# Battery-electric crop-spraying drone

**Who and why**
- Spraying contractors and large farms buy through dealers. They treat wet, steep or small fields where a tractor does damage.
- Two people work from a pick-up, refilling and changing batteries all day.

**Must do**
- Carry 30 L (30 kg) of spray.
- Stay up at least 6 min in a hover at full load.
- Spray at least 7.5 L/min over a 4 m swath from 2 m up. The liquid circuit must hold 5 bar.
- Come down under control if one rotor stops.
- Pack down for transport by hand, without tools.
- Change tank and battery by hand, without tools.

**Limits**
- Take-off mass: 75 kg.
- Widest span, rotors turning: 3.2 m.
- Height on the ground: 850 mm, so that anyone can reach the fillers.
- Hard landing with a full tank: 2 g without damage.
- IP65; chemicals, dust and hosing down.

**Must fit**
- Our plug-in battery: 51.8 V, 25 Ah, 375 A at most, 9.3 kg. Its body is 240 x 106 mm and 198 mm deep under a shoulder 300 mm wide.
- Farm-standard flat-fan tips with the 15 mm flange of ISO 8169.

**Business**
- 600 a year.
- Works cost: €6,000 with battery, tooling written off over three years.

**Who makes it**
- A sheet-metal and machining shop that buys in mouldings and castings.
- It has no composite lay-up.
- Its deburring bowl takes nothing longer than 250 mm.

---

**Six rotors inside 3.2 m**

I budget 37.8 kg for the machine with its battery, so it takes off at 68 kg, or 667 N. The first choice is the number of rotors. At the limits of 75 kg and 3.2 m, four rotors could have 1.27 m propellers and would hover at 184 N each, but a quad falls when one stops. Eight rotors fit only 0.82 m propellers. That gives less disc area than six at the same span, and two more drives to pay for. Six it is, with neighbours turning opposite ways. If one stops I idle the opposite one, and the other four carry 167 N each.

The shafts stand on a 975 mm radius and the propellers are 882 mm across. Neighbouring discs clear by 93 mm and the span is 1,950 + 882 = 2,832 mm.

Each rotor hovers at 111 N. Its disc of 0.61 m² needs 960 W ideally, and I allow 1,290 W, which is 4.3 N m at 2,860 rpm. A bought 100 rpm/V outrunner gives 5.4 N m continuously and 11 N m at peak, so it drives the propeller directly. A gearbox would only add wear. At 4,000 rpm thrust grows with the square of speed to 217 N. With a quarter more for gusts, I design each arm for 270 N. The lower of the motor's two 6901 bearings takes that pull from a shoulder on the shaft.

The blades could be carbon, but we have no lay-up and the cost aim rules out buying it in. Glass-filled nylon is moulded instead, one tool for each hand. Each blade pivots on a steel sleeve that its M6 bolt clamps between a milled hub and a laser-cut top plate, so the bolt can be tight while the blade still folds.

**Arms that fold and then stay rigid**

The arms are bought carbon tubes, 40 x 2. The longest lever is on the rear side arms, 615 mm from hinge to motor, which makes 166 N m. At the socket's mouth the lever is 506 mm, and 137 N m over 2,160 mm³ is 63 MPa.

A plain pin hinge with a latch is the obvious fold. Its ears would stand 21.6 mm apart, so 166 N m puts 7.7 kN on each. On 6 x 5.4 mm that is 237 MPa, and it would soon rattle. So the 6 mm pin carries only the folded arm. A hand-turned sleeve with an M50 x 2 thread draws the socket's collar against the fork, and the broad faces and the sleeve together take the flight load. The sleeve sees about 45 MPa. Hand-tightening gives it only 1 or 2 kN, and keeping the faces wholly shut would take some 20 kN, so they part slightly underneath in flight; stiffness and wear are to be tested. Fork and socket are turned and milled from 7075, and the sleeve is cut from a fluted 6061 extrusion. An O-ring brakes it. Leads and hose pass through a 21 mm bore beside the pin.

The hinge opens 100° before collar meets fork. Radial side arms, at 30° to the cross axis, would need 120° to lie along the body. I sweep them only 10°, so 100° lays them fore and aft. The front side hinges stand 67 mm further out than the rear ones, so the folded tubes lie side by side.

Inboard, each arm root sits between two decks. At the root's dowels the moment is 270 N x 0.681 m = 184 N m, and across 42.3 mm between decks that is 4.35 kN. Two 5 mm dowels in each 2.28 mm deck share it at about 190 MPa, against 276 MPa yield for 6061. The M4 screws only clamp. Carbon plate would be lighter, but laser-cut aluminium suits the shop and the price. The decks are too long for the deburring bowl, so the mill breaks their edges while it cuts dowel holes and slots. Two sawn box rails, 24 x 40 with 6 mm flanges thick enough to tap, join nose and tail.

At each arm's end an extruded clamp holds the tube, and a die-cast housing covers the speed controller and carries the motor. 3,600 housings a year pay for the die.

**Liquid and power that plug in**

The tank must come off by hand, so it lifts straight out. It is rotomoulded HDPE with 3 mm walls, since blow-moulding tools cost too much for 600. It rests on rubber pads on the rails and runs in two nylon guides, and two sprung index pins lock it. Welded feet keep its outlet off the ground. The outlet enters a funnelled cup that floats 5 mm each way, where a pin opens the valve. That pin is no catalogue part, so it is ordered to our drawing.

The battery drops in behind the tank onto a blade socket, held by two hand latches.

One long boom would have to fold separately. Instead a short forked boom hangs under each motor, with two nozzles in the downwash. Each boom is two welded nylon shells that carry the liquid inside. Two 8 L/min, 5 bar diaphragm pumps feed twelve size 02 tips. On a straight line from open flow to shut-off, 4.2 L/min from each pump meets 2.4 bar, and there the tips pass 8.4 L/min. A sprung diaphragm at each nozzle stops drips.

Suction hoses are 12 mm, pressure hoses 8 mm and arm hoses 6 mm. Battery leads of 50 mm² carry 183 A in a hover. The flight controller must hold the drives to the battery's 375 A; at 4,000 rpm they would draw 480 A. A board at each end feeds three arms, through AWG10 leads at 30 A each. Each arm has 48 mm of slack for folding.

Legs, braces and skids are carbon tube, joined by moulded sockets, tees and brace ends and by aluminium collars. For a 2 g landing on two legs, each takes 667 N. At the brace that bends the leg by 44 N m, or 57 MPa. Nose and tail share one ASA canopy moulding, which saves a large tool.

**Putting it together**

Rails, cross members and roots are dowelled to the lower decks. Landing gear, pumps and boards follow, then hinge sockets, tubes, booms and motor pods. Leads go through the hinges before their drive plugs are soldered on, because the plugs do not pass. Upper decks, avionics, canopies and propellers follow, and battery and tank go in last. For service, four screws free a canopy, and four more free the tray over the board. Nozzle caps come off by a quarter turn.

**Against the brief**

- 30 L: I estimate 32 L inside, 31 L to the leaning fillers' low edge; to be measured.
- Take-off mass: not shown. The budget is 68 kg; I estimate that the pieces with wire and hose come to about 70 kg, too near 75 for a guess; the parts list must be summed.
- Span: met, 2,832 mm.
- Height: met, 766 mm over the filler caps.
- Hover: to be tested. 25 Ah at 183 A lasts 8.2 min, or 6.6 min with a fifth left in the pack. At 70 kg that falls to 6.3 min, a thin margin that wind or an ageing pack can use up. If it fails, the propellers must grow into the spare span.
- Flow: 8.4 L/min by calculation, before losses in hoses and valves; over 0.9 L/min of these calls for larger pumps. To be worked out, then tested with worn pumps.
- 5 bar: the pumps stop there; the boom welds and glued joints are to be proof-tested.
- Swath: the outer nozzles stand 0.93 m from the centre line and spray 110° fans, which geometrically cover more than 4 m. Downwash decides the real figure; to be tested.
- One rotor stopped: the four that carry on need about 6.5 N m, above the continuous rating but below peak. The peak lasts only seconds, so the maker must say how long they bear it; to be tested. Heading can't be held, though: the two rotors beside the stopped one turn one way and the two beside the idled one the other, so levelling the machine also yaws it. So the flight controller is ordered with a mode that lets the machine turn while it holds tilt and sink rate. That mode must be proved on a tether before any machine is released.
- 2 g landing: the legs hold by calculation, at 57 MPa of several hundred; the nylon sockets, tees and brace ends are to be drop-tested.
- IP65: to be tested. It depends on silicone filled by hand into the roots' mouths and the frame's butt joints. The open motors carry no rating; coated windings and sealed bearings must be ordered. Chemicals: not shown; EPDM gaskets and polycarbonate lenses need soak tests.
- Exchange of tank and battery without tools: met: two pins and two latches work by hand; two people lift a full tank.
- Battery and tips: both fit, 240 mm between rails 260 mm apart and 15 mm flanges in the caps.
- Packing down without tools: met, with loose straps. The arms fold by hand, but nothing on the machine holds them folded, so each machine is delivered with three buckled straps. One runs under the rails between tank and battery and takes in both folded tubes on each side. The other two tie each end arm to the side arm's hinge next to it. A foam holder for each propeller, strapped to its own arm, keeps the blades from turning. This kit is not in the model, and its hold on a rough road is to be tested. With blades turned outward to clear the neighbouring motors, the end propellers would reach about 0.87 m each side of the centre, 1.74 m in all. That overhangs a narrow load bed, and taking those blades off needs tools. So once the arms are folded, both end pairs are turned astern. The end motors then stand 480 mm from the centre line and their blades reach 80 mm further, which makes 1.12 m in all, at a length of 1.46 m. The rear pair passes the front left arm's blades by about 20 mm; pointing forward it would strike them.
- Cost: not costed; the parts must be priced against €6,000. Bought tubes, aluminium decks, moulded blades, the rotomoulded tank and the shared canopy serve it.

design.py (build123d, millimetres) builds the pieces and their assembly, and ends with product, the parts list, where each made piece names the folder of its shop programs. Its other words: bodies: what moves as one, the first standing still; joins: how the copies of a body hold; joints: a tree, each at 0 in the pose drawn; stops: copies that meet at the end of a range; couples: gears, screws, belts and cables; followers: pushed along until they touch; order: each copy with the way it comes from, and how far; show: about six seconds of the product at work; carries: the load of its use; yearly: how many are made in a year; spec: the ratings, loads, sizes and flows of such a product; drives: what moves each axis; tools: tool points with their payload; balances: it walks, flies, swims or balances; harnesses: wires and cables with their ends, holds and runs, cut to length. Part 1 of 4:

FILE: design.py
"""Six-rotor crop sprayer with folding arms, a 30 litre plug-in tank and a plug-in battery."""

from functools import cache
from math import acos, asin, atan2, cos, degrees, hypot, radians, sin, tan

from build123d import *


# ---- Layout. The nose points to -y. Heights other than ARM_Z, SKID_Z, BRACE_Z and KEEL_Z count from the arms' plane.
WHEELBASE = 1950
ARM_Z = 565
SWEEP = 10  # of the side arms, from the cross axis
END_REACH, FRONT_REACH, REAR_REACH = 481, 547, 615  # hinge face to motor axis
ARMS = [  # name, heading, reach, way it folds about z
    ("front", -90, END_REACH, 1),
    ("front right", -SWEEP, FRONT_REACH, 1),
    ("rear right", SWEEP, REAR_REACH, -1),
    ("rear", 90, END_REACH, 1),
    ("rear left", 180 - SWEEP, REAR_REACH, 1),
    ("front left", 180 + SWEEP, FRONT_REACH, -1),
]
THIN, SHEET, PLATE, THICK = 1.52, 2.28, 3.04, 4.76  # stock aluminium gauges
CLEAR = {3: 3.4, 4: 4.5, 5: 5.5, 6: 6.2, 8: 8.2}  # holes for screws
PITCH = {3: 0.5, 4: 0.7, 5: 0.8, 6: 1, 8: 1.25, 12: 1.75}
M3_DEPTH = 8  # of blind threads
DRILL_POINT = 0.3  # of a drill's diameter
EDGE_BREAK = 0.3  # milled on plates that are too long to tumble; not drawn
DRAFT = 1
NOTCH_DRAFT = 3  # of notches and windows, along whose edges a mould's halves shut
COVE_R = 1.5  # in the mouldings' inside corners
CORD = 2  # of the O-rings

# ---- Frame
RAIL_W, RAIL_H, RAIL_WALL, RAIL_FLANGE = 24, 40, 2, 6
RAIL_X, RAIL_END = 142, 335
RAIL_SCREWS = (244, 272, 326)  # y, at each end
RAIL_PORT_Y, RAIL_PORT_D = 303, 22
CROSS_Y, CROSS_END = 254, RAIL_X - RAIL_W / 2
CROSS_SCREWS = (-110, -50, 50, 110)
DOWEL_D, DOWEL_L, DOWEL_DEPTH, DOWEL_SLIP = 5, 8, 6.5, 5.03  # tight in roots and frame, a slip fit in the decks
DOWEL_SLOT_L = 6  # the second dowel of each root and cross member stands in a slot that points at the first
RAIL_DOWEL_Y, CROSS_DOWEL_X = 286, 80
DECK_TOP = RAIL_H / 2 + SHEET
DECK_OUTLINE = [(46, -466), (135, -398), (207, -399), (215, -351), (164, -235), (92, -235), (85, -242)]  # right half
GROMMET_D, BIG_GROMMET_D = 16, 25
PUMP_PORT, SENSOR_PORT, NOSE_PORT, AVIONICS_PORT = (-104, -284), (104, -284), (-52, -408), (42, -288)
DRIVER_HOLE_D = 10
HATCH_W, HATCH_Y, TRAY_W, TRAY_Y = 160, (-360, -267), 272, (-392, -259)  # the tray covers the hatch over the board
TRAY_SCREWS = [(side * x, y) for x, y in ((122, -317), (55, -385)) for side in (1, -1)]
GUIDE_W, GUIDE_T, GUIDE_DEPTH, GUIDE_GAP, GUIDE_Z = 70, 3.5, 9, 46, (-19, 22)
GUIDE_SCREW_Y, FLANGE_Z = 30.5, RAIL_H / 2 - RAIL_FLANGE / 2
PAD_W, PAD_L, PAD_T = 20, 90, 3
PAD_Y = (-165, 25, 175)
TANK_GUIDE_Z, CATCH_Z, CATCH_BOSS_D = (-112, 22), -95, 23
CATCH_D, CATCH_PITCH, CATCH_THREAD_L, CATCH_PIN, CATCH_TRAVEL, CATCH_HEX = 16, 1.5, 26, 8, 8, 8  # index plungers that lock the tank in
BAY_WALL_T, BAY_WALL_ON_ROOTS = 6, (71, 6)  # where it meets the end root and the side root, from their inner ends
CANOPY_SEAL_W, CANOPY_SEAL_T, CANOPY_SEAL_SQUEEZE = 10, 3, 1

# ---- Canopy: corners of its facets on the right half
CANOPY_WALL, CANOPY_RIM, CANOPY_DRAFT = 2.2, -27, 2
COVE_FROM, COVE_RUN_OUT = 30, 0.1  # facets that fold by more than this angle have a round, which runs out over this share of the fold
CANOPY_CORNERS = {
    "nose": (50, -470, 26), "waist": (137, -402, 28), "wing": (211, -403, 28), "tip": (220, -350, 28), "heel": (168, -232, 30),
    "brow": (47, -458, 50), "spine1": (53, -430, 62), "spine2": (60, -388, 80), "crown": (66, -360, 92), "back": (97, -234, 86),
    "cheek": (119, -392, 46), "knuckle": (133, -370, 51), "gill1": (130, -330, 58), "gill2": (121, -305, 71),
    "temple": (126, -285, 76), "nape": (128, -233.5, 69), "shoulder": (166, -233, 52),
}
CANOPY_SKIRT = ["nose", "waist", "wing", "tip", "heel"]
CANOPY_MIDDLE = ["nose", "brow", "spine1", "spine2", "crown", "back", "nape", "shoulder", "heel"]  # joined straight across
CANOPY_FACETS = [
    "nose waist cheek", "nose cheek brow", "brow cheek spine1", "cheek knuckle spine1", "spine1 knuckle gill1",
    "spine1 gill1 spine2", "gill1 gill2 spine2", "spine2 gill2 crown", "gill2 temple crown", "crown temple back",
    "temple nape back", "temple shoulder nape", "gill2 shoulder temple", "gill1 shoulder gill2", "gill1 heel shoulder",
    "gill1 tip heel", "knuckle tip gill1", "knuckle wing tip", "waist wing knuckle", "waist knuckle cheek",
]
SCOOP_FRONT, SCOOP_BACK, SCOOP_DEPTH = (34, 35), (52, 101), 3  # half width, and distance up the slope from the brow
CANOPY_BAY_Y = -243
CANOPY_BOSSES = [(side * x, y) for x, y in ((178, -305), (85, -426)) for side in (1, -1)]
BOSS_D, BOSS_HOLE, BOSS_ROOT_R = 8.5, 3.3, 0.8
VENT_AT, VENT_D, VENT_BARB = (100, -432, -3), 6, 0.6

# ---- Tank and caps
TANK_Y, TANK_WALL, TANK_ROUND, TANK_BLEND = -70, 3, 7, 1.5
TANK_SEAT = RAIL_H / 2 + PAD_T
TANK_SHOULDER = [(166, TANK_SEAT), (166, 110), (129, 135), (97, 149)]
TANK_BELLY = [(45, -290), (104, -280), (118, -240), (118, 60)]
TANK_HALF_L, BELLY_FRONT, BELLY_BACK = 158, 149, 140
SHOULDER_FACET, BELLY_FACET = (34, 12), (22, 12)  # corners of the chambers: width and set-back
PANEL_HALF_W, PANEL_Y, PANEL_R = 77, 170, 16
STEP_HALF_W, STEP_Y, STEP_Z = 84, 115, 139
GROOVE_W, GROOVE_DEPTH = 44, 8
RIB_HALF_W, RIB_Y = 51, -166
BEAD_W, BEAD_PROUD = 44, 6  # runs in the tank guides
LEDGE_Z, LEDGE_H, LEDGE_DEPTH = CATCH_Z - CATCH_PIN / 2 - 2, 16, 4  # groove for the catches' pins
FOOT_D, FOOT_X, FOOT_Y, FOOT_Z = 32, 75, (-55, 85), -334  # the tank stands on these, its outlet clear of the ground
TANK_BULGES = [  # half width, y, z and upright corners of the end panels, the front rib and the side beads
    (PANEL_HALF_W, (-PANEL_Y, PANEL_Y), (TANK_SEAT + 9, STEP_Z - TANK_ROUND), PANEL_R),
    (RIB_HALF_W, (RIB_Y, 0), (-274, 10), PANEL_R),
    (TANK_BELLY[-1][0] + BEAD_PROUD, (-BEAD_W / 2, BEAD_W / 2), (-230, TANK_SEAT - 4), TANK_ROUND + 1),
]
NECK_AT, NECK_LEAN = (135, 0, 145), 38
NECK_D, NECK_PITCH, NECK_H, NECK_BORE, NECK_LIP_D = 104, 3, 19, 82, 94
NECK_SEAT, NECK_HOLE, NECK_BOSS_D, NECK_FLARE_L = -5, 88, 119, 24
CAP_D, CAP_H, CAP_WALL, CAP_GRIPS = 113, 27, 2.5, 16
GASKET_T, GASKET_SQUEEZE = 3, 0.6
CAP_ROOF = NECK_H + GASKET_T - GASKET_SQUEEZE
CAP_RELIEF = (CAP_ROOF - 5.5, CAP_ROOF - 0.5)
SUMP_Z, SUMP_D = TANK_BELLY[0][1], 30

# ---- Battery and its latches
BATTERY_Y, BATTERY_W, BATTERY_T, BATTERY_Z = 175, 240, 106, (-175, 72)
SOCKET_W, SOCKET_T, SOCKET_TOP = 84, 13, 30
SOCKET_SCREWS = [(x, z) for x in (-34, 34) for z in (-FLANGE_Z, FLANGE_Z)]
SOCKET_Y = CROSS_Y - RAIL_W / 2 - SOCKET_T / 2
BATTERY_LEAD_X, BATTERY_PLAY = 16, 0.3  # play: to each face of its guides
CONTACT_W, CONTACT_T, CONTACT_H, CONTACT_FLOAT = 20, 3, 16, 0.8
BAR_Y, BAR_FOOT, BAR_H, BAR_T = 110, 20, 30, 4  # angle between tank and battery
BAR_SCREWS = [(side * (RAIL_X + dx), BAR_Y - 12) for side in (1, -1) for dx in (-5, 5)]
LATCH_X, LATCH_Z, LATCH_SWING, LATCH_HOLE = 100, 40, 65, 5.2
LATCH_POSES = (32, 0)  # right, left
PEG_D, PEG_RADIUS, LATCH_SLOT, LATCH_MOUTH, LATCH_HOOK_W = 6, 20, 6.6, 14, 18
DETENT_RADIUS, DETENT_HOLE, DETENT_CONE = 17, 2.5, 3.9
PLUNGER_D, PLUNGER_L, PLUNGER_BALL, PLUNGER_STROKE, WAVE_T = 8, 16, 4.5, 1.5, 0.5
LATCH_NECK = [(128, -41), (76, -19), (30, 4), (0, 0), (0, -20), (56, -20), (62, -47)]  # from the tip round to the heel
LATCH_BELLY = (97, -58)

# ---- Arm root and folding joint: x runs outward from the hinge face, y toward the pin
ROOT_W, ROOT_BORE, ROOT_L, ROOT_SEAT_D, ROOT_SEAT_L = 40, 35.2, 87, 36, 38
LONG_ROOT_L = ROOT_L + REAR_REACH - FRONT_REACH
ROOT_SCREWS = [(x, y) for x in (12, 70) for y in (-15.5, 15.5)]  # from the inner end
ROOT_TAP_DEPTH, ROOT_DOWELS = 7, [(41, y) for y in (-15.5, 15.5)]
ROOT_TIE_X, ROOT_TIE_Z, ROOT_TIE_D = 25, (-5, 5), 4.5  # holes for a cable tie
LOCK_THREAD, LOCK_PITCH, FORK_THREAD_L, THREAD_CHAMFER = 50, 2, 20, 1.25
FORK_SPIGOT_D, FORK_SPIGOT_L, FORK_BORE, FORK_SCREW_X = 35.9, 36, 28, -45
HINGE_BORE, HINGE_BORE_Y, HINGE_BORE_BREAK, COLLAR_D, COLLAR_L = 21, -2.5, 1.2, 47.5, 30
PIN_X, PIN_Y, PIN_D, PIN_L, BUSH_D, PRESS = 11, 14.5, 6, 26, 8, 0.01
KNUCKLE, KNUCKLE_PLAY, LUG_NOSE, LUG_W, EARS_W, LUG_PLAY, POCKET_END = 8, 0.5, 7, 16, 27, 0.2, 23
SOCKET_NECK_D, BAND_D, BAND_X, SOCKET_L, TUBE_SEAT_X = 43, 44, 67, 109, 55
WINDOW_X, WINDOW_L, WINDOW_W, WINDOW_R = 85, 24, 16, 6
RIVET_D, RIVET_HEAD, RIVET_X, GLUE_HOLE_D, GLUE_HOLE_X = 4, 8.4, 103, 2.5, 69.5
SLEEVE_D, SLEEVE_X, SLEEVE_FLUTES, SLEEVE_TRAVEL = 56, (-17, 41), 18, 44
SLEEVE_LIP_D, SLEEVE_LIP_L, SLEEVE_TAPER_X, SLEEVE_NOSE_D = 60, 2.5, 12, 50
BRAKE_X, BRAKE_BORE, GROOVE_L = 36, 41, 2.5  # an O-ring brakes the sleeve, so that it can't shake loose
TUBE_D, TUBE_WALL, TUBE_SEAT_D, TUBE_END, SEAT_LEAD_IN = 40, 2, 40.1, -12, 0.5
ANTENNA_X, ANTENNA_D, ANTENNA_TOP, ANTENNA_THREAD = 113, 24, 76, 12  # x from the root's inner end
ANTENNA_BASE_D, ANTENNA_BASE_H, ANTENNA_FLANGE_T, ANTENNA_SCREW_Y, COAX_HOLE = 39, 14, 3, 15.5, 14
ROOT_TOP_HOLES = [(x, side * ANTENNA_SCREW_Y) for x in (ANTENNA_X, LONG_ROOT_L - 10) for side in (1, -1)]

# ---- Motor pod: origin where motor axis and tube axis cross, x outward
CLAMP_X, CLAMP_D, CLAMP_FLANGE_Z = (-48, 44), 46, (19, 22.5)
CLAMP_KEEL_W, CLAMP_KEEL_Z, SLIT_W, SLIT_END, KEEL_NOTCH_X = 20, -33, 3.2, -11, (22, 39)
CLAMP_SCREW_X, CLAMP_SCREW_Z, CLAMP_RIVET_X = (-41, -29), -27, -30
LEAD_WINDOW_X, LEAD_WINDOW_L, LEAD_WINDOW_W, LEAD_WINDOW_R = 1, 36, 26, 5
POD_X, POD_W, POD_TOP, POD_WALL, POD_R = (-86, 42), 60, 44, 2, 5
POD_FLOOR, BED_T = CLAMP_FLANGE_Z[1] + THIN, 4
HUMP_L, HUMP_TOP = 22, 56
POD_SCREWS = [(x, y) for x in (-40, 32) for y in (-26, 26)]
PHASE_X, PHASE_PITCH = 27, 6
ESC_X, ESC_W, ESC_H = (-68, 8), 42, 13
MOTOR_D, MOTOR_H, MOTOR_PILOT_D, SHAFT_D = 102, 41, 28, 12
MOTOR_SCREWS = [(25 * cos(radians(a)), 25 * sin(radians(a))) for a in (45, 135, 225, 315)]
STATOR_D, STATOR_Z, STATOR_TEETH, MAGNETS = 92, (8.5, 32.5), 36, 40
YOKE_D, YOKE_BORE, YOKE_Z = MOTOR_D - 1, MOTOR_D - 5, (7, 33)  # a steel ring carries the flux from magnet to magnet
BEARING_D, BEARING_W, BEARING_Z = 24, 6, (3, 27)  # 6901
LENS_L, LENS_TAB_Z, LAMP_D, LAMP_BACK = 22, -38, 24, 8
LENS_SCREWS = [(y, -28) for y in (-5, 5)]

# ---- Propeller: origin on the bell's top
PROP_D, PIVOT_X = 882, 47.5
ROTOR_POSES = [3, 60, 120, 180, 242, 300]
HUB_W, HUB_FOOT_T, HUB_LUG_Z, HUB_H, HUB_BLOCK_L, HUB_CORNER = 22, 4, (9, 15), 27.2, 62, 3
HUB_SCREWS = [(x, y) for x in (-12, 12) for y in (-16, 16)]
HUB_FOOT, HUB_PILOT_DEPTH = (36, 42), 4
HUB_SLOT_X, HUB_SLOT_L, HUB_SLOT_W, HUB_SLOT_DEPTH, HUB_EYE_D = 17.5, 20, 10, 20, 7
BLADE_ROOT_W, BLADE_ROOT_T, BLADE_WASHER_T, BLADE_EYE_D = 28, 10.4, 0.5, 10.2
BLADE_SLEEVE_D, BLADE_SLEEVE_L = 10, HUB_H - HUB_LUG_Z[1]  # the bolt clamps it between lug and plate, and the blade turns on it
BLADE_Z = HUB_LUG_Z[1] + BLADE_WASHER_T + BLADE_ROOT_T / 2
BLADE_STATIONS = [  # radius, leading edge, trailing edge, pitch angle, thickness, rise
    (64, 13.4, -13.4, 0, 9.8, 0), (82, 15, -17, 9, 7.8, 0), (102, 17, -28, 18, 6, 0), (126, 20, -38, 22, 4.9, 0),
    (155, 22, -41, 21, 4.4, 0), (195, 23, -39, 19, 4.2, 0), (250, 22, -34, 16, 3.9, 0), (310, 20, -28, 13, 3.5, 1),
    (370, 17, -21, 11, 3, 1.5), (415, 12, -16, 9, 2.4, 2), (PROP_D / 2, 4, -14, 8, 1.8, 2.5),
]
AEROFOIL = [(0.03, 0.45), (0.12, 0.82), (0.3, 1), (0.55, 0.86), (0.8, 0.52)]  # share of the chord, share of the thickness
CAMBER, TRAILING_EDGE = 0.035, 0.9
CUFF_FULLNESS, CUFF_EDGE = 0.45, 5  # the first section is nearly as full as the root, so that the two blend
FLUTE_W, FLUTE_Y, FLUTE_X, BLADE_WEB = 3, (3.3, 9.5), (8.5, 70), 5.3  # the root is cored from below, along the pull

# ---- Spray boom and nozzles
STEM_W, BRANCH_W, BOOM_WALL = 20, 15, 2.5
FORK_Z, BRANCH_END_Z, NOZZLE_Z = -224, -254, -270
SHORT_BRANCH, LONG_BRANCH, FORK_NOTCH = 91, 189, (13, 2)
HEAD_FLANGE, HEAD_FLANGE_T, HEAD_BOTTOM, HEAD_RIB_Z = (44, 27), 6, -76, -54
STEM_TOP = CLAMP_KEEL_Z - HEAD_FLANGE_T
HEAD_SCREWS = [(x, y) for x in (-17.5, 17.5) for y in (-6, 6)]
NIPPLE_D, NIPPLE_TOP, ELBOW_D, ELBOW_H, ELBOW_TOP, ELBOW_REACH, ELBOW_GRIP = 12, -18, 12.8, 8, 14, 21, 12
NOZZLE_D, NOZZLE_L, NOZZLE_SPIGOT_D, NOZZLE_BORE = 14, 57.4, 12, 8
NOZZLE_SPIGOT_L, NOZZLE_KEY = 10, (15, 3, 4)  # the keys set the fan across the flight path and take the cap's torque
VALVE_Z, VALVE_D, VALVE_PITCH, VALVE_SEAT_X, VALVE_CAP_X = -28, 20, 1.5, 22, (13, 39)
DIAPHRAGM_D, DIAPHRAGM_T, SPRING_D, SPRING_WIRE, SPRING_L = 18, 1, 8, 0.7, 11
VALVE_HEAD_D, VALVE_HEAD_T, VALVE_STEM_D, VALVE_STEM_WALL, VALVE_LIFT = 8.6, 3, 6.2, 1.6, 1.5  # of the plunger
VALVE_STEM_END = VALVE_HEAD_T + SPRING_L - VALVE_LIFT
VALVE_SHOULDER, VALVE_RELIEF = VALVE_SEAT_X + 0.8 * DIAPHRAGM_T, 2.5
BAYONET_D, BAYONET_Z, BAYONET_WALL, BAYONET_LUG_W, DETENT = 26, (-64.5, -47), 2.5, 6, 0.3
BAYONET_LIP_W, BAYONET_LUG_H, RAMP_ON, RAMP_OFF = 9.6, 3, (3.4, 0.8), (1.3, 0.35)  # ramps: length and rise
LIP_WINDOW_W, LIP_WINDOW_GAP = 11.6, 13.7  # in the cap's floor
TIP_FLANGE_D, TIP_FLANGE_T, TIP_D, TIP_FLATS, TIP_SQUEEZE = 15, 2, 10, 8, 0.4  # ISO 8169 tip
TIP_GASKET_BORE = 7

# ---- Landing gear
SKID_X, SKID_Z, SKID_D, SKID_END = 319, 21, 20, 328
LEG_TOP_X, LEG_Y, LEG_D, LEG_START, LEG_GAP = 144, 180, 25, 14, 9
SPLAY = degrees(atan2(SKID_X - LEG_TOP_X, ARM_Z - RAIL_H / 2 - SKID_Z))
LEG_SPAN = hypot(SKID_X - LEG_TOP_X, ARM_Z - RAIL_H / 2 - SKID_Z)
BRACE_Z, BRACE_D, BRACE_GAP = 217, 16, 36
BRACE_X = SKID_X - (BRACE_Z - SKID_Z) * tan(radians(SPLAY))
TEE_WALL, TEE_H, TEE_HALF_L = 3, 55, 28
EAR_W, EAR_T, EAR_SLIT = 12, 4, 2
LEG_EAR, SKID_EARS = (-20.5, 0, 49), [(-18, y, 0) for y in (-22, 22)]
BRACE_COLLAR_Z, BRACE_EYE, BRACE_EYE_T, BRACE_SLIT, BRACE_EAR_T, BRACE_END_REACH = (-9, 17), 22, 4.4, 5.4, 2.5, 58
LEG_SOCKET_L, LEG_FLANGE, LEG_FLANGE_T, LEG_SCREW_Y, LEG_BOLT_Z = 58, (35, 72), 5, 27, -40
LEG_GUSSET_X, LEG_ROOT_R = (-12, 6.5), 1  # the gussets stand close beside the screws; a larger round at their roots would sink
LIMITER_D, LIMITER_HEAD = 8, (12, 1.5)  # steel sleeves keep the screws' preload off the nylon
SKID_CAP_L, SKID_CAP_DEPTH, SKID_CAP_BORE = 22, 16, 19
AERIAL_SIZE, AERIAL_UP = (66, 18, 70), 149
RADAR_SIZE, RADAR_X, COMPASS_Y = (60, 18, 70), 70, -138  # under and behind the tank
SADDLE_W, SADDLE_GAP, SADDLE_REACH = 30, 1, 9.5  # reach: from the tube to each screw

# ---- Tank coupling
OUTLET_D, OUTLET_L, OUTLET_FLANGE_D, OUTLET_FLANGE_T = 33.8, 38, 54, 3
OUTLET_GROOVE_D, OUTLET_GROOVE_Z, OUTLET_SEAL_BORE = 30.8, -33.5, 30
STEM_RECESS, POPPET_LIFT = 2, 7  # the shut valve's stem ends inside the plug
CUSHION_D, CUSHION_BORE, CUSHION_T, CUSHION_H, CUP_FLOAT = 72, 42.5, 8, 6, 5  # foam, as cut and as squeezed; the cup floats between two of them
CUP_D, CUP_H, CUP_BORE, CUP_DEPTH, CUP_PILOT_D, CUP_PILOT_L = 68, 49, 34, 38, 44, THICK + 2 * CUSHION_H
METER_THREAD, METER_PITCH, METER_L = 20, 1.5, 50
KEEL_W, KEEL_EYE_D, KEEL_Z = 34, 86, BRACE_Z + BRACE_D / 2
KEEL_SCREWS = [(0, y + side * (BRACE_D / 2 + SADDLE_REACH)) for y in (-LEG_Y, LEG_Y) for side in (-1, 1)]
METER_STUD, SUCTION_DROP, SUCTION_REACH = 10, 22, 30

# ---- Under each deck
PUMP_Y, PUMP_Z, PUMP_L, PUMP_HEAD = -295, -75, 140, 70
PUMP_SCREWS = [(x, PUMP_Z + dz) for x in (-40, 20) for dz in (-17, 17)]
PUMP_PAD_T, PUMP_FOOT = 2, (76, 50)
PUMP_INLET, PUMP_OUTLET = (42, PUMP_Y, -119), (90, PUMP_Y - 18, -50)
BRACKET_Y = PUMP_Y - PUMP_HEAD / 2 - PUMP_PAD_T
BRACKET_W, BRACKET_T, BRACKET_FLANGE, BRACKET_BOTTOM, BRACKET_BEND, CLINCH_D = 120, 3.42, 65, -102, 4.5, 5.4
BRACKET_SCREWS = [(x, PUMP_Y + dy) for x in (-42, 42) for dy in (-21, 18)]  # the pump hangs between the two rows
OBSTACLE_SIZE, OBSTACLE_Z, OBSTACLE_SCREW_X = (150, 30, 44), -79, 81
CAMERA_SIZE, CAMERA_Y, CAMERA_Z, CAMERA_SCREW_X = (94, 28, 30), -436, -53, 30
CAMERA_SCREWS = [(x, CAMERA_Y) for x in (-CAMERA_SCREW_X, CAMERA_SCREW_X)]
MANIFOLD_AT, MANIFOLD_SIZE, MANIFOLD_Z = (PUMP_OUTLET[0], -368), (30, 32, 14), PUMP_OUTLET[2]  # outside the bay, which the hoses cross unbroken
MANIFOLD_PORTS, MANIFOLD_PORT_L, MANIFOLD_INLET_L = [(-7, 8), (-7, -8), (7, -8)], 9, 24  # to the left, middle and right arm
HOSE_D, HOSE_HOLE, HOSE_PORTS = 6, 9, [(MANIFOLD_AT[0] + x, MANIFOLD_AT[1] + y) for x, y in MANIFOLD_PORTS]
MANIFOLD_SCREWS, MANIFOLD_FOOT_T = [(MANIFOLD_AT[0] + dx, MANIFOLD_AT[1]) for dx in (-24, 24)], 3

# ---- Distribution board and avionics
VOLTS, DRIVE_AMPS, PHASE_AMPS, PUMP_AMPS = 51.8, 30, 45, 1.2  # in a loaded hover: 1290 W at each shaft, at 85 %
BOARD_Y, BOARD_SIZE, BOARD_T, STANDOFF_D, STANDOFF_L = -309, (130, 80), 2, 4.2, 10
BOARD_Z, STUD_D, STUD_L, STUD_BLOCK, STUD_BLOCK_H = STANDOFF_L - DECK_TOP, 8, 16, 16, 5
BATTERY_LUG_T, LINK_LUG_T = 3.5, 2.5  # the lugs lie on the terminals' brass blocks, so no laminate is clamped
LUG_SEAT = BOARD_T + STUD_BLOCK_H
LUG_TOPS = [LUG_SEAT + LINK_LUG_T, LUG_SEAT + BATTERY_LUG_T + LINK_LUG_T]  # front board, rear board
BOARD_SCREWS = [(-26, -31), (26, -31), (-26, 21), (26, 21)]
BOARD_STUDS = {"plus": (-BATTERY_LEAD_X, -3), "minus": (BATTERY_LEAD_X, -3)}
MODULES = {  # middle, size
    "Flight controller": ((10, -365), (72, 48, 20)),
    "Power module": ((-35, -286), (54, 36, 15)),
    "CAN hub": ((105, -355), (40, 46, 15)),
    "RTK unit": ((110, -282), (50, 40, 18)),
    "Receiver": ((-85, -350), (40, 50, 14)),
}
MODULE_PAD, CONTROLLER_PAD_T, CONTROLLER_PAD_X = (36, 32, 3), 6, -43


# ---- Features that many pieces share. Each acts on the part that is being built.
CUT = Mode.SUBTRACT
UP = (Align.CENTER, Align.CENTER, Align.MIN)


def rod(d, start, end, mode=Mode.ADD, draft=0):
    """A cylinder from start to end, which narrows on the way if it has draft."""
    way = Vector(end) - Vector(start)
    with Locations(Plane(start, z_dir=way).location):
        if draft:
            Cone(d / 2, d / 2 - way.length * tan(radians(draft)), way.length, align=UP, mode=mode)
        else:
            Cylinder(d / 2, way.length, align=UP, mode=mode)


def posts(d, z0, z1, places=((0, 0),), mode=Mode.ADD, draft=0):
    """Upright cylinders."""
    for x, y in places:
        rod(d, (x, y, z0), (x, y, z1), mode, draft)


def bores(d, z0, z1, places=((0, 0),), draft=0):
    posts(d, z0, z1, places, CUT, draft)


def tapped(size, start, way, depth):
    """A blind tapped hole, with the tap drill's room beyond the thread."""
    start, way = Vector(start), Vector(way)
    rod(size, start, start + way * depth, CUT)
    rod(size - PITCH[size], start, start + way * (depth + 2 * PITCH[size]), CUT)


def span(size):
    return size if isinstance(size, tuple) else (-size / 2, size / 2)


def block(x, y, z, mode=Mode.ADD, r=0, along=None):
    """A box. Each size is a centred length or (from, to); r rounds the edges along one axis, or all."""
    ranges = [span(size) for size in (x, y, z)]
    with BuildPart() as box:
        with Locations(tuple((a + b) / 2 for a, b in ranges)):
            Box(*(abs(b - a) for a, b in ranges))
        if r:
            fillet(box.edges().filter_by(along) if along else box.edges(), r)
    add(box.part, mode=mode)


def turned(profile, axis=Axis.Z, mode=Mode.ADD):
    """A body of revolution from (diameter, place along the axis) corners."""
    with BuildSketch(Plane.XZ) as section:
        Polygon(*[(d / 2, a) if axis == Axis.Z else (a, d / 2) for d, a in profile], align=None)
    revolve(section.sketch, axis, mode=mode)


def both_halves(right):
    return [*right, *[(-x, y) for x, y in reversed(right)]]


def polar(radius, angle):
    return radius * cos(radians(angle)), radius * sin(radians(angle))


def ring(outside, bore, height):
    with BuildPart() as piece:
        posts(outside, 0, height)
        bores(bore, 0, height)
    return piece.part


def flat_piece(sketch, thickness):
    with BuildPart() as piece:
        extrude(sketch, amount=thickness, dir=(0, 0, 1))
    return piece.part


# ---- Canopy
def shift_to_planes(normals, distance):
    """The shift of a corner that best moves each of its facets by distance along the facet's normal."""
    columns = [sum((n * n.dot(axis) for n in normals), axis * 0.01) for axis in (Vector(1, 0, 0), Vector(0, 1, 0), Vector(0, 0, 1))]
    a, b, c = columns
    wanted = sum(normals, Vector()) * distance
    return Vector(wanted.dot(b.cross(c)), wanted.dot(c.cross(a)), wanted.dot(a.cross(b))) / a.dot(b.cross(c))


def faceted_block(corners, facets, radius, sharp):
    """A solid of flat facets. A positive radius rounds its steep ridges, a negative one its steep valleys, but none between two corners of sharp."""
    sides = [list(zip(facet, facet[1:] + facet)) for facet in facets]
    normals = {side: (corners[b] - corners[a]).cross(corners[c] - corners[a]).normalized() for (a, b, c, *_), rim in zip(facets, sides) for side in rim}
    flats, rounds = [], {}
    for rim in sides:
        outline = []
        for p, q in rim:
            start, end, here, beyond = corners[p], corners[q], normals[p, q], normals[q, p]
            outline.append(start)
            if radius * here.cross(beyond).dot(end - start) > 0 and here.get_angle(beyond) > COVE_FROM and not {p, q} <= sharp:
                rise = (end - start).normalized().Z / 3  # the upper end runs out more slowly, so that the core draws
                shares = (COVE_RUN_OUT + max(0, -rise), 1 - COVE_RUN_OUT - max(0, rise))
                centres = [start + (end - start) * share - (here + beyond) * radius / (1 + here.dot(beyond)) for share in shares]
                arcs = [Edge.make_three_point_arc(*[centre + way.normalized() * radius for way in (here, here + beyond, beyond)]) for centre in centres]
                outline += [arc @ 0 for arc in arcs]
                rounds[frozenset((p, q))] = Shell.make_loft([Vertex(start), *map(Wire, arcs), Vertex(end)], ruled=True)
        flats.append(Face(Wire.make_polygon(outline)))
    return Solid(Shell(flats + [face for strip in rounds.values() for face in strip.faces()]))


def canopy_facets(inset):
    """The faceted block of the canopy, or what lies inset inside it."""
    corners = {(name, side): Vector(side * x, y, z) for name, (x, y, z) in CANOPY_CORNERS.items() for side in (1, -1)}
    facets = [[(name, side) for name in facet.split()][::side] for facet in CANOPY_FACETS for side in (1, -1)]
    facets += [[(a, -1), (a, 1), (b, 1), (b, -1)] for a, b in zip(CANOPY_MIDDLE, CANOPY_MIDDLE[1:])]
    skirt = [(name, side) for side in (1, -1) for name in CANOPY_SKIRT[::side]]
    for before, here, after in zip(skirt[-1:] + skirt, skirt, skirt[1:] + skirt):
        outward = [(corners[b] - corners[a]).cross(Vector(0, 0, 1)).normalized() for a, b in ((before, here), (here, after))]
        drop = corners[here].Z - CANOPY_RIM + inset
        corners["rim", here] = corners[here] + shift_to_planes(outward, drop * tan(radians(CANOPY_DRAFT))) - Vector(0, 0, drop)
        a, b, c, d = here, ("rim", here), ("rim", after), after
        facets += [[a, b, c, d]] if here[1] != after[1] else [[a, b, c], [a, c, d]] if here[1] > 0 else [[a, b, d], [b, c, d]]
    moved = {}
    for key, corner in corners.items():
        around = [[corners[k] for k in facet] for facet in facets if key in facet]
        shift = shift_to_planes([(b - a).cross(c - a).normalized() for a, b, c, *_ in around], -inset)
        moved[key] = corner + (Vector(shift.X, shift.Y, 0) if key[0] == "rim" else shift)
    facets.append([("rim", key) for key in reversed(skirt)])
    return faceted_block(moved, facets, {0: -COVE_R, CANOPY_WALL: COVE_R}.get(inset, 0), sharp={*facets[-1], ("back", 1), ("back", -1)})


@cache
def canopy_form(inset=0):
    brow, crown = (Vector(0, *CANOPY_CORNERS[name][1:]) for name in ("brow", "crown"))
    slope = Plane(brow, x_dir=(1, 0, 0), z_dir=Vector(1, 0, 0).cross(crown - brow))
    with BuildPart() as form:
        add(canopy_facets(inset))
        for height in (-SCOOP_DEPTH, 1):  # scoop in the bonnet
            with BuildSketch(slope.offset(height - inset)) as scoop:
                grow = 1.5 * height + 0.3 * inset
                Polygon(*both_halves([(SCOOP_FRONT[0] + grow, SCOOP_FRONT[1] - grow), (SCOOP_BACK[0] + grow, SCOOP_BACK[1] + grow)]), align=None)
                fillet(scoop.vertices(), 9 + grow)
        loft(ruled=True, mode=CUT)
        if inset == CANOPY_WALL:
            fillet(form.edges(Select.NEW), COVE_R)
        for z, lean in ((CANOPY_RIM - 5, -1), (100, 3)):  # bay for the tank's panel or the battery's plug
            with BuildSketch(Plane.XY.offset(z)) as bay:
                y = CANOPY_BAY_Y - inset - lean
                Polygon(*both_halves([(PANEL_HALF_W + 0.4 * inset, y), (PANEL_HALF_W + 0.4 * inset + 25, y + 25)]), align=None)
                fillet(bay.vertices().group_by(Axis.Y)[0], COVE_R + inset)
        loft(ruled=True, mode=CUT)
        if inset == CANOPY_WALL:
            fillet(form.edges(Select.NEW).filter_by_position(Axis.Z, CANOPY_RIM, crown.Z), COVE_R)
    return form.part


def canopy_notches():
    """Where the three roots and the frame pass under the skirt."""
    with BuildPart() as notches:
        with BuildSketch(Plane.XY.offset(ROOT_W / 2 + 0.3)):
            with Locations(*[place * Pos(ROOT_L - 4, 0) for place in DECK_ROOTS]):
                Rectangle(12, ROOT_W + 0.6)
        extrude(amount=-55, taper=-NOTCH_DRAFT)
        with BuildSketch(Plane.XY.offset(DECK_TOP + 0.2)):
            with Locations((0, CANOPY_BAY_Y + 4)):
                Rectangle(2 * RAIL_X + RAIL_W + 0.6, 20)
        extrude(amount=-55, taper=-NOTCH_DRAFT)
    return notches.part


def canopy_bosses():
    """Each boss's place, and the height of the roof's underside there."""
    room = canopy_form(CANOPY_WALL)
    return [(x, y, max(p.Z for p, _ in room.find_intersection_points(Axis((x, y, 0), (0, 0, 1))))) for x, y in CANOPY_BOSSES]


@cache
def vent_plane():
    """On the skirt's outer face, z outward."""
    face = min(canopy_facets(0).faces(), key=lambda f: f.distance_to(VENT_AT))
    return Plane(face.closest_points(VENT_AT)[0], z_dir=face.normal_at())


def make_canopy(drilled=True):
    with BuildPart() as canopy:
        add(canopy_form())
        add(canopy_form(CANOPY_WALL), mode=CUT)
        add(canopy_notches(), mode=CUT)
        for x, y, roof in canopy_bosses():
            with BuildPart():
                posts(BOSS_D, DECK_TOP, roof + 14, [(x, y)], draft=-0.6)
                add(canopy_form(CANOPY_WALL / 2), mode=Mode.INTERSECT)
            flank = canopy.faces().filter_by(GeomType.CONE).sort_by_distance((x, y, roof))[0]
            fillet([edge for edge in flank.edges() if edge.geom_type not in (GeomType.LINE, GeomType.CIRCLE)], BOSS_ROOT_R)
            bores(BOSS_HOLE, DECK_TOP, roof - 1.5, [(x, y)], draft=0.5)
        if drilled:
            vent = vent_plane()
            rod(VENT_D, vent.origin + vent.z_dir, vent.origin - vent.z_dir * 2 * CANOPY_WALL, CUT)
    return canopy.part


# ---- Tank
NECKS = [Rot(0, 0, turn) * Pos(NECK_AT) * Rot(0, NECK_LEAN, 0) for turn in (0, 180)]


def tank_chamber(right_half, front, back, facet, inset):
    half_w, (wide, deep) = max(x for x, _ in right_half), facet
    with BuildPart() as chamber:
        with BuildSketch(Plane.XZ.offset(inset - back)):
            Polygon(*both_halves(right_half), align=None)
            if inset:
                offset(amount=-inset, kind=Kind.INTERSECTION)
        extrude(amount=front + back - 2 * inset)
        for side in (1, -1):
            for end, y in ((-1, -front), (1, back)):
                split(bisect_by=Plane((side * (half_w - wide), y, 0), z_dir=(side * deep, end * wide, 0)).offset(-inset), keep=Keep.BOTTOM)
        fillet(chamber.edges(), TANK_ROUND - inset)
    return chamber.part


def neck_boss(inset):
    with BuildPart() as boss:
        top, foot = NECK_D + 3 - 1.5 * inset, NECK_BOSS_D - 2 * inset
        turned([(0, -62), (foot, -62), (foot, -NECK_FLARE_L), (top, NECK_SEAT - inset), (0, NECK_SEAT - inset)])
        fillet(boss.faces().sort_by(Axis.Z)[-1].edges(), 6 - inset)
    return boss.part


@cache
def tank_form(inset=0):
    top, r = TANK_SHOULDER[-1][1], TANK_ROUND - inset
    with BuildPart() as form:
        add(tank_chamber(TANK_SHOULDER, TANK_HALF_L, TANK_HALF_L, SHOULDER_FACET, inset))
        add(tank_chamber(TANK_BELLY, BELLY_FRONT, BELLY_BACK, BELLY_FACET, inset))
        fillet(form.edges(Select.NEW), TANK_BLEND + inset)
        for half_w, (front, back), (low, high), corner in TANK_BULGES:
            with BuildPart() as bulge:
                block(2 * (half_w - inset), (front + inset, back - inset), (low + inset, high - inset), r=corner - inset, along=Axis.Z)
                fillet(bulge.edges().filter_by(Plane.XY), r)
            fillet(form.edges(Select.NEW), TANK_BLEND + inset)
        for side in (1, -1):  # hand holds
            block(2 * (STEP_HALF_W + inset), (side * (STEP_Y - inset), side * 200), (STEP_Z - inset, 200), CUT, r=4 + inset)
            fillet(form.edges(Select.NEW), 5 - inset)
        with BuildSketch(Plane.YZ):  # groove from filler to filler
            Polygon(*both_halves([(GROOVE_W / 2 - 12 + inset / 3, top - GROOVE_DEPTH - inset), (GROOVE_W / 2 + 12 + inset / 3, top + GROOVE_DEPTH - inset)]), align=None)
        extrude(amount=NECK_AT[0], both=True, mode=CUT)
        for side in (1, -1):
            block((side * (TANK_BELLY[-1][0] - LEDGE_DEPTH - inset), side * RAIL_X), 2 * PANEL_Y, (LEDGE_Z - inset, LEDGE_Z + LEDGE_H + inset), CUT, r=3 + inset, along=Axis.Y)
        with Locations(*NECKS):
            add(neck_boss(inset))
    return form.part


def make_tank():
    with BuildPart() as tank:
        add(tank_form())
        add(tank_form(TANK_WALL), mode=CUT)
        with Locations(*[neck * Pos(0, 0, NECK_SEAT) for neck in NECKS]):
            Cylinder(NECK_HOLE / 2, 4 * TANK_WALL, mode=CUT)
        bores(SUMP_D, SUMP_Z, SUMP_Z + 2 * TANK_WALL)
    return tank.part


FLOOR_SLOPE = degrees(atan2(TANK_BELLY[1][1] - SUMP_Z, TANK_BELLY[1][0] - TANK_BELLY[0][0]))
FOOT_L = SUMP_Z + (FOOT_X - TANK_BELLY[0][0]) * tan(radians(FLOOR_SLOPE)) - FOOT_Z


def make_tank_foot():
    """A length of pipe, hot-plate welded under the sloping floor, so that it traps no liquid."""
    with BuildPart() as foot:
        add(ring(FOOT_D, FOOT_D - 2 * TANK_WALL, FOOT_L + FOOT_D))
        split(bisect_by=Plane(Pos(0, 0, FOOT_L) * Rot(0, -FLOOR_SLOPE, 0)), keep=Keep.BOTTOM)
    return foot.part


NECK_OUTSIDE = [
    (NECK_LIP_D, NECK_H), (NECK_LIP_D + 2, NECK_H - 1), (NECK_D - 4, NECK_H - 1), (NECK_D, NECK_H - 3), (NECK_D, NECK_SEAT),
    (NECK_HOLE, NECK_SEAT), (NECK_HOLE, NECK_SEAT - TANK_WALL),
]
NECK_FUNNEL = [(NECK_LIP_D - 1.2, NECK_H), (NECK_BORE, NECK_H - 5)]


def make_filler_neck():
    """Its shoulder is spin-welded onto the tank. Its lip is narrow, so that a hand can screw it into the gasket."""
    with BuildPart() as neck:
        turned([*NECK_FUNNEL[::-1], *NECK_OUTSIDE, (NECK_BORE, NECK_SEAT - TANK_WALL)])
    return neck.part


def make_filler_cap(threaded=True):
    skirt = NECK_D + 2 * CAP_WALL + 0.5
    with BuildPart() as cap:
        with BuildSketch():
            Circle(CAP_D / 2)
            with PolarLocations(skirt / 2 + 5, CAP_GRIPS):
                Rectangle(10, 9, mode=CUT)
        extrude(amount=CAP_H, taper=DRAFT)
        bores(NECK_D - NECK_PITCH, 0, CAP_ROOF, draft=0.52)
        if threaded:
            bores(NECK_D, 0, CAP_RELIEF[0])
            bores(NECK_D + 0.2, *CAP_RELIEF)
        with BuildSketch(Plane.XY.offset(CAP_H)):  # sunk fields between rim, spokes and inner ring
            Circle(NECK_D / 2 - 1.5)
            Circle(31, mode=CUT)
            with PolarLocations(40, 8):
                Rectangle(30, 2.5, mode=CUT)
            Circle(28.5)
        extrude(amount=CAP_ROOF + CAP_WALL - CAP_H, taper=3, mode=CUT)
        bores(VENT_D, CAP_ROOF, CAP_H)
    return cap.part


def make_cap_gasket():
    return ring(NECK_D + 0.4, NECK_BORE + 2, GASKET_T)


# ---- Propeller
def blade_section(station, hand):
    """Points of the upper and the lower face, each from the leading to the trailing edge."""
    radius, lead, trail, angle, thickness, rise = station
    chord = lead - trail

    def point(share, height):
        y, z = lead - share * chord, height + CAMBER * (chord - BLADE_ROOT_W) * (4 * share * (1 - share) - 0.8)
        y, z = y * cos(radians(angle)) - z * sin(radians(angle)), y * sin(radians(angle)) + z * cos(radians(angle))
        return Vector(radius - PIVOT_X, hand * y, z + rise)

    fullness, edge = (CUFF_FULLNESS, CUFF_EDGE) if station == BLADE_STATIONS[0] else (1, TRAILING_EDGE)
    heights = [(0, 0), *[(share, part ** fullness * thickness / 2) for share, part in AEROFOIL], (1, edge / 2)]
    return [[point(share, 0) + Vector(0, 0, side * h / cos(radians(angle))) for share, h in heights] for side in (1, -1)]


def blade_edges(station, hand):
    steps = [share ** 0.5 for share in (0, *[s for s, _ in AEROFOIL], 1)]
    return [Edge.make_spline(points, parameters=steps) for points in blade_section(station, hand)]


def blade_flutes(form):
    """They leave an even web under the upper face."""
    (inner, outer), (start, end) = FLUTE_Y, FLUTE_X
    with BuildPart() as flutes:
        with BuildSketch(Plane.XY.offset(-BLADE_ROOT_T)):
            for side, mode in ((1, Mode.ADD), (-1, CUT)):
                SlotCenterPoint((end / 2, 0), (0, 0), 2 * outer + side * FLUTE_W, mode=mode)
            for y in (-inner, inner):
                SlotCenterPoint(((start + end) / 2, y), (start, y), FLUTE_W)
        extrude(amount=BLADE_ROOT_T + 2, taper=0.6)
        add(Pos(0, 0, -BLADE_WEB) * form, mode=Mode.INTERSECT)
    return flutes.part


def make_blade(hand):
    with BuildPart() as blade:
        sections = []
        for station in BLADE_STATIONS:
            upper, lower = blade_edges(station, hand)
            sections.append(Face(Wire([upper, Edge.make_line(upper @ 1, lower @ 1), lower])))
        loft(sections)
        with BuildSketch():
            Circle(BLADE_ROOT_W / 2)
            Rectangle(BLADE_STATIONS[0][0] - PIVOT_X + 1.5, BLADE_ROOT_W, align=(Align.MIN, Align.CENTER))
        extrude(amount=BLADE_ROOT_T / 2, both=True, taper=DRAFT)
        add(blade_flutes(blade.part), mode=CUT)
        Cylinder(BLADE_EYE_D / 2, BLADE_ROOT_T, mode=CUT)
    return blade.part


def make_blade_ccw():
    return make_blade(1)


def make_blade_cw():
    return make_blade(-1)


def make_blade_sleeve():
    return ring(BLADE_SLEEVE_D, CLEAR[6], BLADE_SLEEVE_L)


# ---- Spray boom
def boom_outline(left, right, inset):
    """Corners of the inverted Y, anticlockwise from the stem's top left."""
    half, half_branch = STEM_W / 2 - inset, BRANCH_W / 2 - inset

    def branch(reach):
        fall = (FORK_Z - BRANCH_END_Z) / reach
        rise = half_branch * hypot(1, fall)
        top, under = (lambda x: (x, FORK_Z - fall * x + rise)), (lambda x: (x, FORK_Z - fall * x - rise))
        floor = NOZZLE_Z + NOZZLE_SPIGOT_L * inset / BOOM_WALL
        return [(FORK_NOTCH[0] / 2 - 3 + inset / 2, FORK_Z - half_branch + FORK_NOTCH[1]), under(FORK_NOTCH[0] / 2 + inset / 2), under(reach - half), (reach - half, floor), (reach + half, floor), top(reach + half), top(half + 5), (half, FORK_Z + rise + 5), (half, STEM_TOP - inset)]

    return [*[(-x, z) for x, z in reversed(branch(left))], *branch(right)]


def boom_form(left, right, inset=0):
    with BuildPart() as form:
        with BuildSketch(Plane.XZ):
            Polygon(*boom_outline(left, right, inset), align=None)
        extrude(amount=STEM_W / 2 - inset, taper=DRAFT)
        fillet(form.faces().sort_by(Axis.Y)[0].edges(), 3.5 - inset)
    return form.part


def boom_ports(left, right):
    with BuildPart() as ports:
        posts(NOZZLE_SPIGOT_D + 0.1, NOZZLE_Z - 1, NOZZLE_Z + NOZZLE_SPIGOT_L + 1, [(-left, 0), (right, 0)])
        length, width, height = (size + 0.2 for size in NOZZLE_KEY)
        for x in (-left, right):
            block((x - length / 2, x + length / 2), width, (NOZZLE_Z - 1, NOZZLE_Z + height))
        posts(NOZZLE_BORE, STEM_TOP - 5, STEM_TOP + 1)
    return ports.part


def make_boom_half(left, right):
    """One of two shells that are vibration-welded together; the liquid runs in the room between them."""
    with BuildPart() as half:
        add(boom_form(left, right))
        with BuildSketch(Plane.XZ):  # fins over the nozzle seats
            for x, way in ((-left, 1), (right, -1)):
                Polygon(*[(x - 4 * way, BRANCH_END_Z + 4), (x + 16 * way, BRANCH_END_Z + 7), (x + 8 * way, BRANCH_END_Z + 19)][::way], align=None)
        extrude(amount=BOOM_WALL, taper=DRAFT)
        add(boom_form(left, right, BOOM_WALL), mode=CUT)
        add(boom_ports(left, right), mode=CUT)
    return half.part


def make_end_boom_half():
    return make_boom_half(SHORT_BRANCH, SHORT_BRANCH)


def make_side_boom_right_half():
    return make_boom_half(LONG_BRANCH, SHORT_BRANCH)


def make_side_boom_left_half():
    return make_boom_half(SHORT_BRANCH, LONG_BRANCH)

def make_boom_head(drilled=True):
    with BuildPart() as head:
        with BuildSketch(Plane.XY.offset(CLAMP_KEEL_Z)):
            RectangleRounded(*HEAD_FLANGE, 3)
        extrude(amount=-HEAD_FLANGE_T, taper=DRAFT)
        with BuildSketch(Plane.XY.offset(STEM_TOP)):
            RectangleRounded(STEM_W + 6, STEM_W + 6, 5.5)
        extrude(amount=HEAD_BOTTOM - STEM_TOP, taper=0.6)
        with BuildSketch(Plane.XY.offset(STEM_TOP)):
            Rectangle(HEAD_FLANGE[0] - 7, BOOM_WALL)
        extrude(amount=HEAD_RIB_Z - STEM_TOP, taper=DRAFT)
        with BuildSketch(Plane.XY.offset(HEAD_BOTTOM)):
            RectangleRounded(STEM_W + 0.9, STEM_W + 0.9, 3.5)
        extrude(amount=STEM_TOP - HEAD_BOTTOM, taper=0.6, mode=CUT)
        posts(NIPPLE_D, CLAMP_KEEL_Z, NIPPLE_TOP, draft=0.6)
        bores(4.6, STEM_TOP, NIPPLE_TOP, draft=0.6)
        bores(CLEAR[3], STEM_TOP, CLAMP_KEEL_Z, HEAD_SCREWS)
        if drilled:
            bores(6 - PITCH[6], STEM_TOP, NIPPLE_TOP)
            bores(6, NIPPLE_TOP, NIPPLE_TOP - ELBOW_GRIP - 2)
    return head.part


# ---- Nozzle: origin under the boom's end, the anti-drip valve toward +x
def nozzle_ways():
    """Inlet, outlet and valve chamber. Liquid reaches the outlet only over the seat in the chamber's middle"""
    with BuildPart() as inlet:
        posts(NOZZLE_BORE, NOZZLE_SPIGOT_L, VALVE_Z + 4, draft=DRAFT)
    with BuildPart() as outlet:
        posts(NOZZLE_BORE, -NOZZLE_L, VALVE_Z + 2, draft=DRAFT)
    with BuildPart() as chamber:
        rod(15, (VALVE_SEAT_X, 0, VALVE_Z), (6, 0, VALVE_Z), draft=0.6)
        rod(8, (VALVE_SEAT_X, 0, VALVE_Z), (6, 0, VALVE_Z), CUT, draft=-0.6)
        rod(3.8, (VALVE_SEAT_X, 0, VALVE_Z), (2, 0, VALVE_Z), draft=0.6)
        rod(2.8, (7, 0, VALVE_Z + 5.75), (2, 0, VALVE_Z + 5.75), draft=0.6)
    return inlet.part, outlet.part, chamber.part


def make_nozzle_body():
    lug_top, half = BAYONET_Z[1] - BAYONET_WALL, BAYONET_LUG_W / 2
    with BuildPart() as body:
        turned([(0, NOZZLE_SPIGOT_L), (NOZZLE_SPIGOT_D - 1, NOZZLE_SPIGOT_L), (NOZZLE_SPIGOT_D, NOZZLE_SPIGOT_L - 0.5), (NOZZLE_SPIGOT_D, 0), (NOZZLE_D + 2, 0), (NOZZLE_D + 2, -2),
                (NOZZLE_D, -3), (NOZZLE_D, BAYONET_Z[1] + 1), (TIP_FLANGE_D, BAYONET_Z[1]), (TIP_FLANGE_D, -NOZZLE_L), (0, -NOZZLE_L)])
        with Locations((0, 0, VALVE_Z)):
            add(valve_barrel())
        block(*NOZZLE_KEY[:2], (0, NOZZLE_KEY[2]))
        for turn in (0, 180):  # bayonet lugs, with ramps that draw the cap's ridges over them
            with BuildSketch(Plane.XZ.rotated((0, 0, turn))):
                Polygon((-half, lug_top - BAYONET_LUG_H), (half, lug_top - BAYONET_LUG_H), (half, lug_top - RAMP_OFF[1]), (half - RAMP_OFF[0], lug_top),
                        (RAMP_ON[0] - half, lug_top), (-half, lug_top - RAMP_ON[1]), align=None)
            extrude(amount=BAYONET_D / 2 - BAYONET_WALL - 0.7)
        for way in nozzle_ways():
            add(way, mode=CUT)
    return body.part


def valve_barrel():
    with BuildPart() as barrel:
        turned([(0, 1), (11, 1), (VALVE_D, 5.5), (VALVE_D, VALVE_SEAT_X), (0, VALVE_SEAT_X)], Axis.X)
    return barrel.part


def make_valve_cap(threaded=True):
    (mouth, top), shoulder, core = VALVE_CAP_X, VALVE_SHOULDER, VALVE_D - VALVE_PITCH
    spring_end = VALVE_SEAT_X + DIAPHRAGM_T + VALVE_HEAD_T + SPRING_L
    with BuildPart() as cap:
        turned([(core, mouth), (VALVE_D + 4.4, mouth), (VALVE_D + 4, shoulder + 2.5), (13.6, shoulder + 4), (13, top), (0, top),
                (0, spring_end), (SPRING_D + 0.8, spring_end), (SPRING_D + 1.2, shoulder + 2), (15, shoulder + 1), (15.2, shoulder), (core - 0.2, shoulder)], Axis.X)
        for k in range(8):  # grip ribs
            y, z = polar(VALVE_D / 2 + 1.8, 45 * k + 22.5)
            rod(2.6, (mouth, y, z), (shoulder + 2, y, z), draft=DRAFT)
        if threaded:
            rod(VALVE_D, (mouth, 0, 0), (shoulder, 0, 0), CUT)
            rod(VALVE_D + 0.2, (shoulder - VALVE_RELIEF, 0, 0), (shoulder, 0, 0), CUT)
    return cap.part


def make_diaphragm():
    with BuildPart() as diaphragm:
        posts(DIAPHRAGM_D, 0, DIAPHRAGM_T)
    return diaphragm.part


def make_valve_plunger():
    """Its flat head presses the diaphragm on the whole seat; its stem centres the spring and ends the lift."""
    with BuildPart() as plunger:
        posts(VALVE_HEAD_D, VALVE_HEAD_T, 0, draft=DRAFT)
        fillet(plunger.faces().sort_by(Axis.Z)[0].edges(), 0.3)
        posts(VALVE_STEM_D, VALVE_HEAD_T, VALVE_STEM_END, draft=0.6)
        bores(VALVE_STEM_D - 2 * VALVE_STEM_WALL, 0, VALVE_STEM_END - VALVE_STEM_WALL, draft=0.6)
    return plunger.part


def make_valve_spring():
    return ring(SPRING_D, SPRING_D - 2 * SPRING_WIRE, SPRING_L)


def bayonet_windows():
    """Under the two lips, through the floor."""
    with BuildPart() as windows:
        posts(BAYONET_D - 2 * BAYONET_WALL + 0.4, BAYONET_Z[0], BAYONET_Z[1] - BAYONET_WALL, draft=0.6)
        with BuildSketch(Plane.XY.offset(BAYONET_Z[0])):
            with GridLocations(0, LIP_WINDOW_GAP + 10, 1, 2):
                Rectangle(LIP_WINDOW_W, 10)
        extrude(amount=16, taper=NOTCH_DRAFT, mode=Mode.INTERSECT)
        for side in (1, -1):  # a ridge before each lug's seat, and a wall behind it
            beside, seat = (side * (BAYONET_LUG_W / 2 + 0.05), side * BAYONET_D), BAYONET_Z[1] - BAYONET_WALL
            block(beside, BAYONET_D, (seat - DETENT, BAYONET_Z[1]), CUT)
            block(beside, (0, side * BAYONET_D), (seat - BAYONET_LUG_H, BAYONET_Z[1]), CUT)
    return windows.part


def make_nozzle_cap():
    bottom, top = BAYONET_Z
    with BuildPart() as cap:
        posts(BAYONET_D, top, bottom, draft=DRAFT)
        fillet(cap.faces().sort_by(Axis.Z)[0].edges(), 1.5)
        posts(BAYONET_D + 2, top, top - 4, draft=DRAFT)  # rim and grip ribs
        posts(2, top, bottom + 2, [polar(BAYONET_D / 2 - 0.2, 90 * k + 45) for k in range(4)], draft=DRAFT)
        with BuildSketch(Plane.XY.offset(top)):  # finger wings
            with GridLocations(0, BAYONET_D + 1.6, 1, 2):
                Rectangle(2.6, 5)
        extrude(amount=bottom - top - 6, taper=DRAFT)
        bores(BAYONET_D - 2 * BAYONET_WALL, top, bottom + BAYONET_WALL, draft=0.6)
        with BuildSketch(Plane.XY.offset(bottom + BAYONET_WALL)):  # cheeks that centre tip, gasket and body
            Circle(TIP_FLANGE_D / 2 + 1.7)
            Circle(TIP_FLANGE_D / 2 + 0.05, mode=CUT)
            Rectangle(LIP_WINDOW_W + 0.4, BAYONET_D, mode=CUT)
        extrude(amount=8.5, taper=0.7)
        for side in (1, -1):  # bayonet lips
            block(BAYONET_LIP_W, (side * (TIP_FLANGE_D / 2 + 0.25), side * (BAYONET_D / 2 - 1.5)), (top - BAYONET_WALL - BAYONET_LUG_H, top))
        add(bayonet_windows(), mode=CUT)
        with BuildSketch(Plane.XY.offset(bottom)):  # slot for the tip's flats
            Circle(TIP_D / 2 + 0.15)
            Rectangle(BAYONET_D, TIP_FLATS + 0.2, mode=Mode.INTERSECT)
        extrude(amount=BAYONET_WALL, mode=CUT)
    return cap.part


def make_tip_gasket():
    return ring(TIP_FLANGE_D, TIP_GASKET_BORE, GASKET_T)  # 50 Shore A


# ---- Propeller hub
def hub_bar_outline():
    with BuildSketch() as outline:
        SlotCenterToCenter(2 * PIVOT_X, HUB_W)
    return outline.sketch


def hub_foot_outline():
    with BuildSketch() as outline:
        add(hub_bar_outline())
        RectangleRounded(*HUB_FOOT, 5)
        fillet(outline.vertices().sort_by_distance((0, 0, 0))[:4], 4.5)
    return outline.sketch


def hub_block_outline():
    with BuildSketch() as outline:
        RectangleRounded(HUB_BLOCK_L, HUB_W, HUB_CORNER)
    return outline.sketch


def hub_slots():
    with BuildSketch() as slots:
        with GridLocations(2 * HUB_SLOT_X, 0, 2, 1):
            SlotOverall(HUB_SLOT_L, HUB_SLOT_W)
    return slots.sketch


def make_propeller_hub():
    with BuildPart() as hub:
        extrude(hub_foot_outline(), amount=HUB_FOOT_T)
        extrude(hub_bar_outline(), amount=HUB_LUG_Z[1])
        extrude(hub_block_outline(), amount=HUB_H)
        for side in (1, -1):
            block((side * HUB_BLOCK_L / 2, side * HUB_BLOCK_L), HUB_W, (0, HUB_LUG_Z[0]), CUT)
        extrude(Pos(0, 0, HUB_H) * hub_slots(), amount=-HUB_SLOT_DEPTH, mode=CUT)
        bores(CLEAR[6], 0, HUB_H, [(-PIVOT_X, 0), (PIVOT_X, 0)])
        bores(CLEAR[4], 0, HUB_FOOT_T, HUB_SCREWS)
        bores(HUB_EYE_D, 0, HUB_H)
        bores(SHAFT_D, 0, HUB_PILOT_DEPTH)
    return hub.part


def hub_plate_outline():
    with BuildSketch() as outline:
        SlotCenterToCenter(2 * PIVOT_X + 10, HUB_W)
        add(hub_slots(), mode=CUT)
        with GridLocations(2 * PIVOT_X, 0, 2, 1):
            Circle(CLEAR[6] / 2, mode=CUT)
        Circle(HUB_EYE_D / 2, mode=CUT)
    return outline.sketch


def make_hub_plate():
    return flat_piece(hub_plate_outline(), PLATE)


# ---- Motor pod
def clamp_section(bore=TUBE_SEAT_D):
    under, top = CLAMP_FLANGE_Z
    with BuildSketch() as section:
        Circle(CLAMP_D / 2)
        Polygon(*both_halves([(CLAMP_KEEL_W / 2, CLAMP_KEEL_Z), (CLAMP_KEEL_W / 2, 0), (16, 12), (16, under), (POD_W / 2, under), (POD_W / 2, top)]), align=None)
        with Locations((0, top)):
            Rectangle(POD_W, 5, align=(Align.CENTER, Align.MIN), mode=CUT)
        Circle(bore / 2, mode=CUT)
    return section.sketch


def lead_window():
    with BuildSketch() as window:
        with Locations((LEAD_WINDOW_X, 0)):
            RectangleRounded(LEAD_WINDOW_L, LEAD_WINDOW_W, LEAD_WINDOW_R)
    return window.sketch


def make_tube_clamp():
    with BuildPart() as clamp:
        extrude(Plane.YZ.offset(CLAMP_X[0]) * clamp_section(), amount=CLAMP_X[1] - CLAMP_X[0], dir=(1, 0, 0))
        rod(TUBE_SEAT_D + 2 * SEAT_LEAD_IN, (CLAMP_X[0], 0, 0), (CLAMP_X[0] + 2, 0, 0), CUT, draft=45)
        extrude(lead_window(), amount=CLAMP_D, mode=CUT)
        with BuildSketch():
            with Locations((CLAMP_X[0], 0)):
                SlotOverall(2 * (SLIT_END - CLAMP_X[0]), SLIT_W)
        extrude(amount=CLAMP_KEEL_Z, mode=CUT)
        bores(CLEAR[3], *CLAMP_FLANGE_Z, POD_SCREWS)
        bores(NIPPLE_D + 0.2, CLAMP_KEEL_Z, 0)
        for x in CLAMP_SCREW_X:
            rod(CLEAR[4], (x, 0, CLAMP_SCREW_Z), (x, CLAMP_KEEL_W / 2, CLAMP_SCREW_Z), CUT)
            rod(4, (x, 0, CLAMP_SCREW_Z), (x, -CLAMP_KEEL_W / 2, CLAMP_SCREW_Z), CUT)
        rod(RIVET_D + 0.1, (CLAMP_RIVET_X, 0, 0), (CLAMP_RIVET_X, CLAMP_D, 0), CUT)
        for x, y in HEAD_SCREWS:
            tapped(3, (x, y, CLAMP_KEEL_Z), (0, 0, 1), M3_DEPTH)
        block(KEEL_NOTCH_X, CLAMP_D, (CLAMP_KEEL_Z, -CLAMP_D / 2), CUT)
        for y, z in LENS_SCREWS:
            rod(3, (CLAMP_X[1], y, z), (KEEL_NOTCH_X[1], y, z), CUT)
    return clamp.part
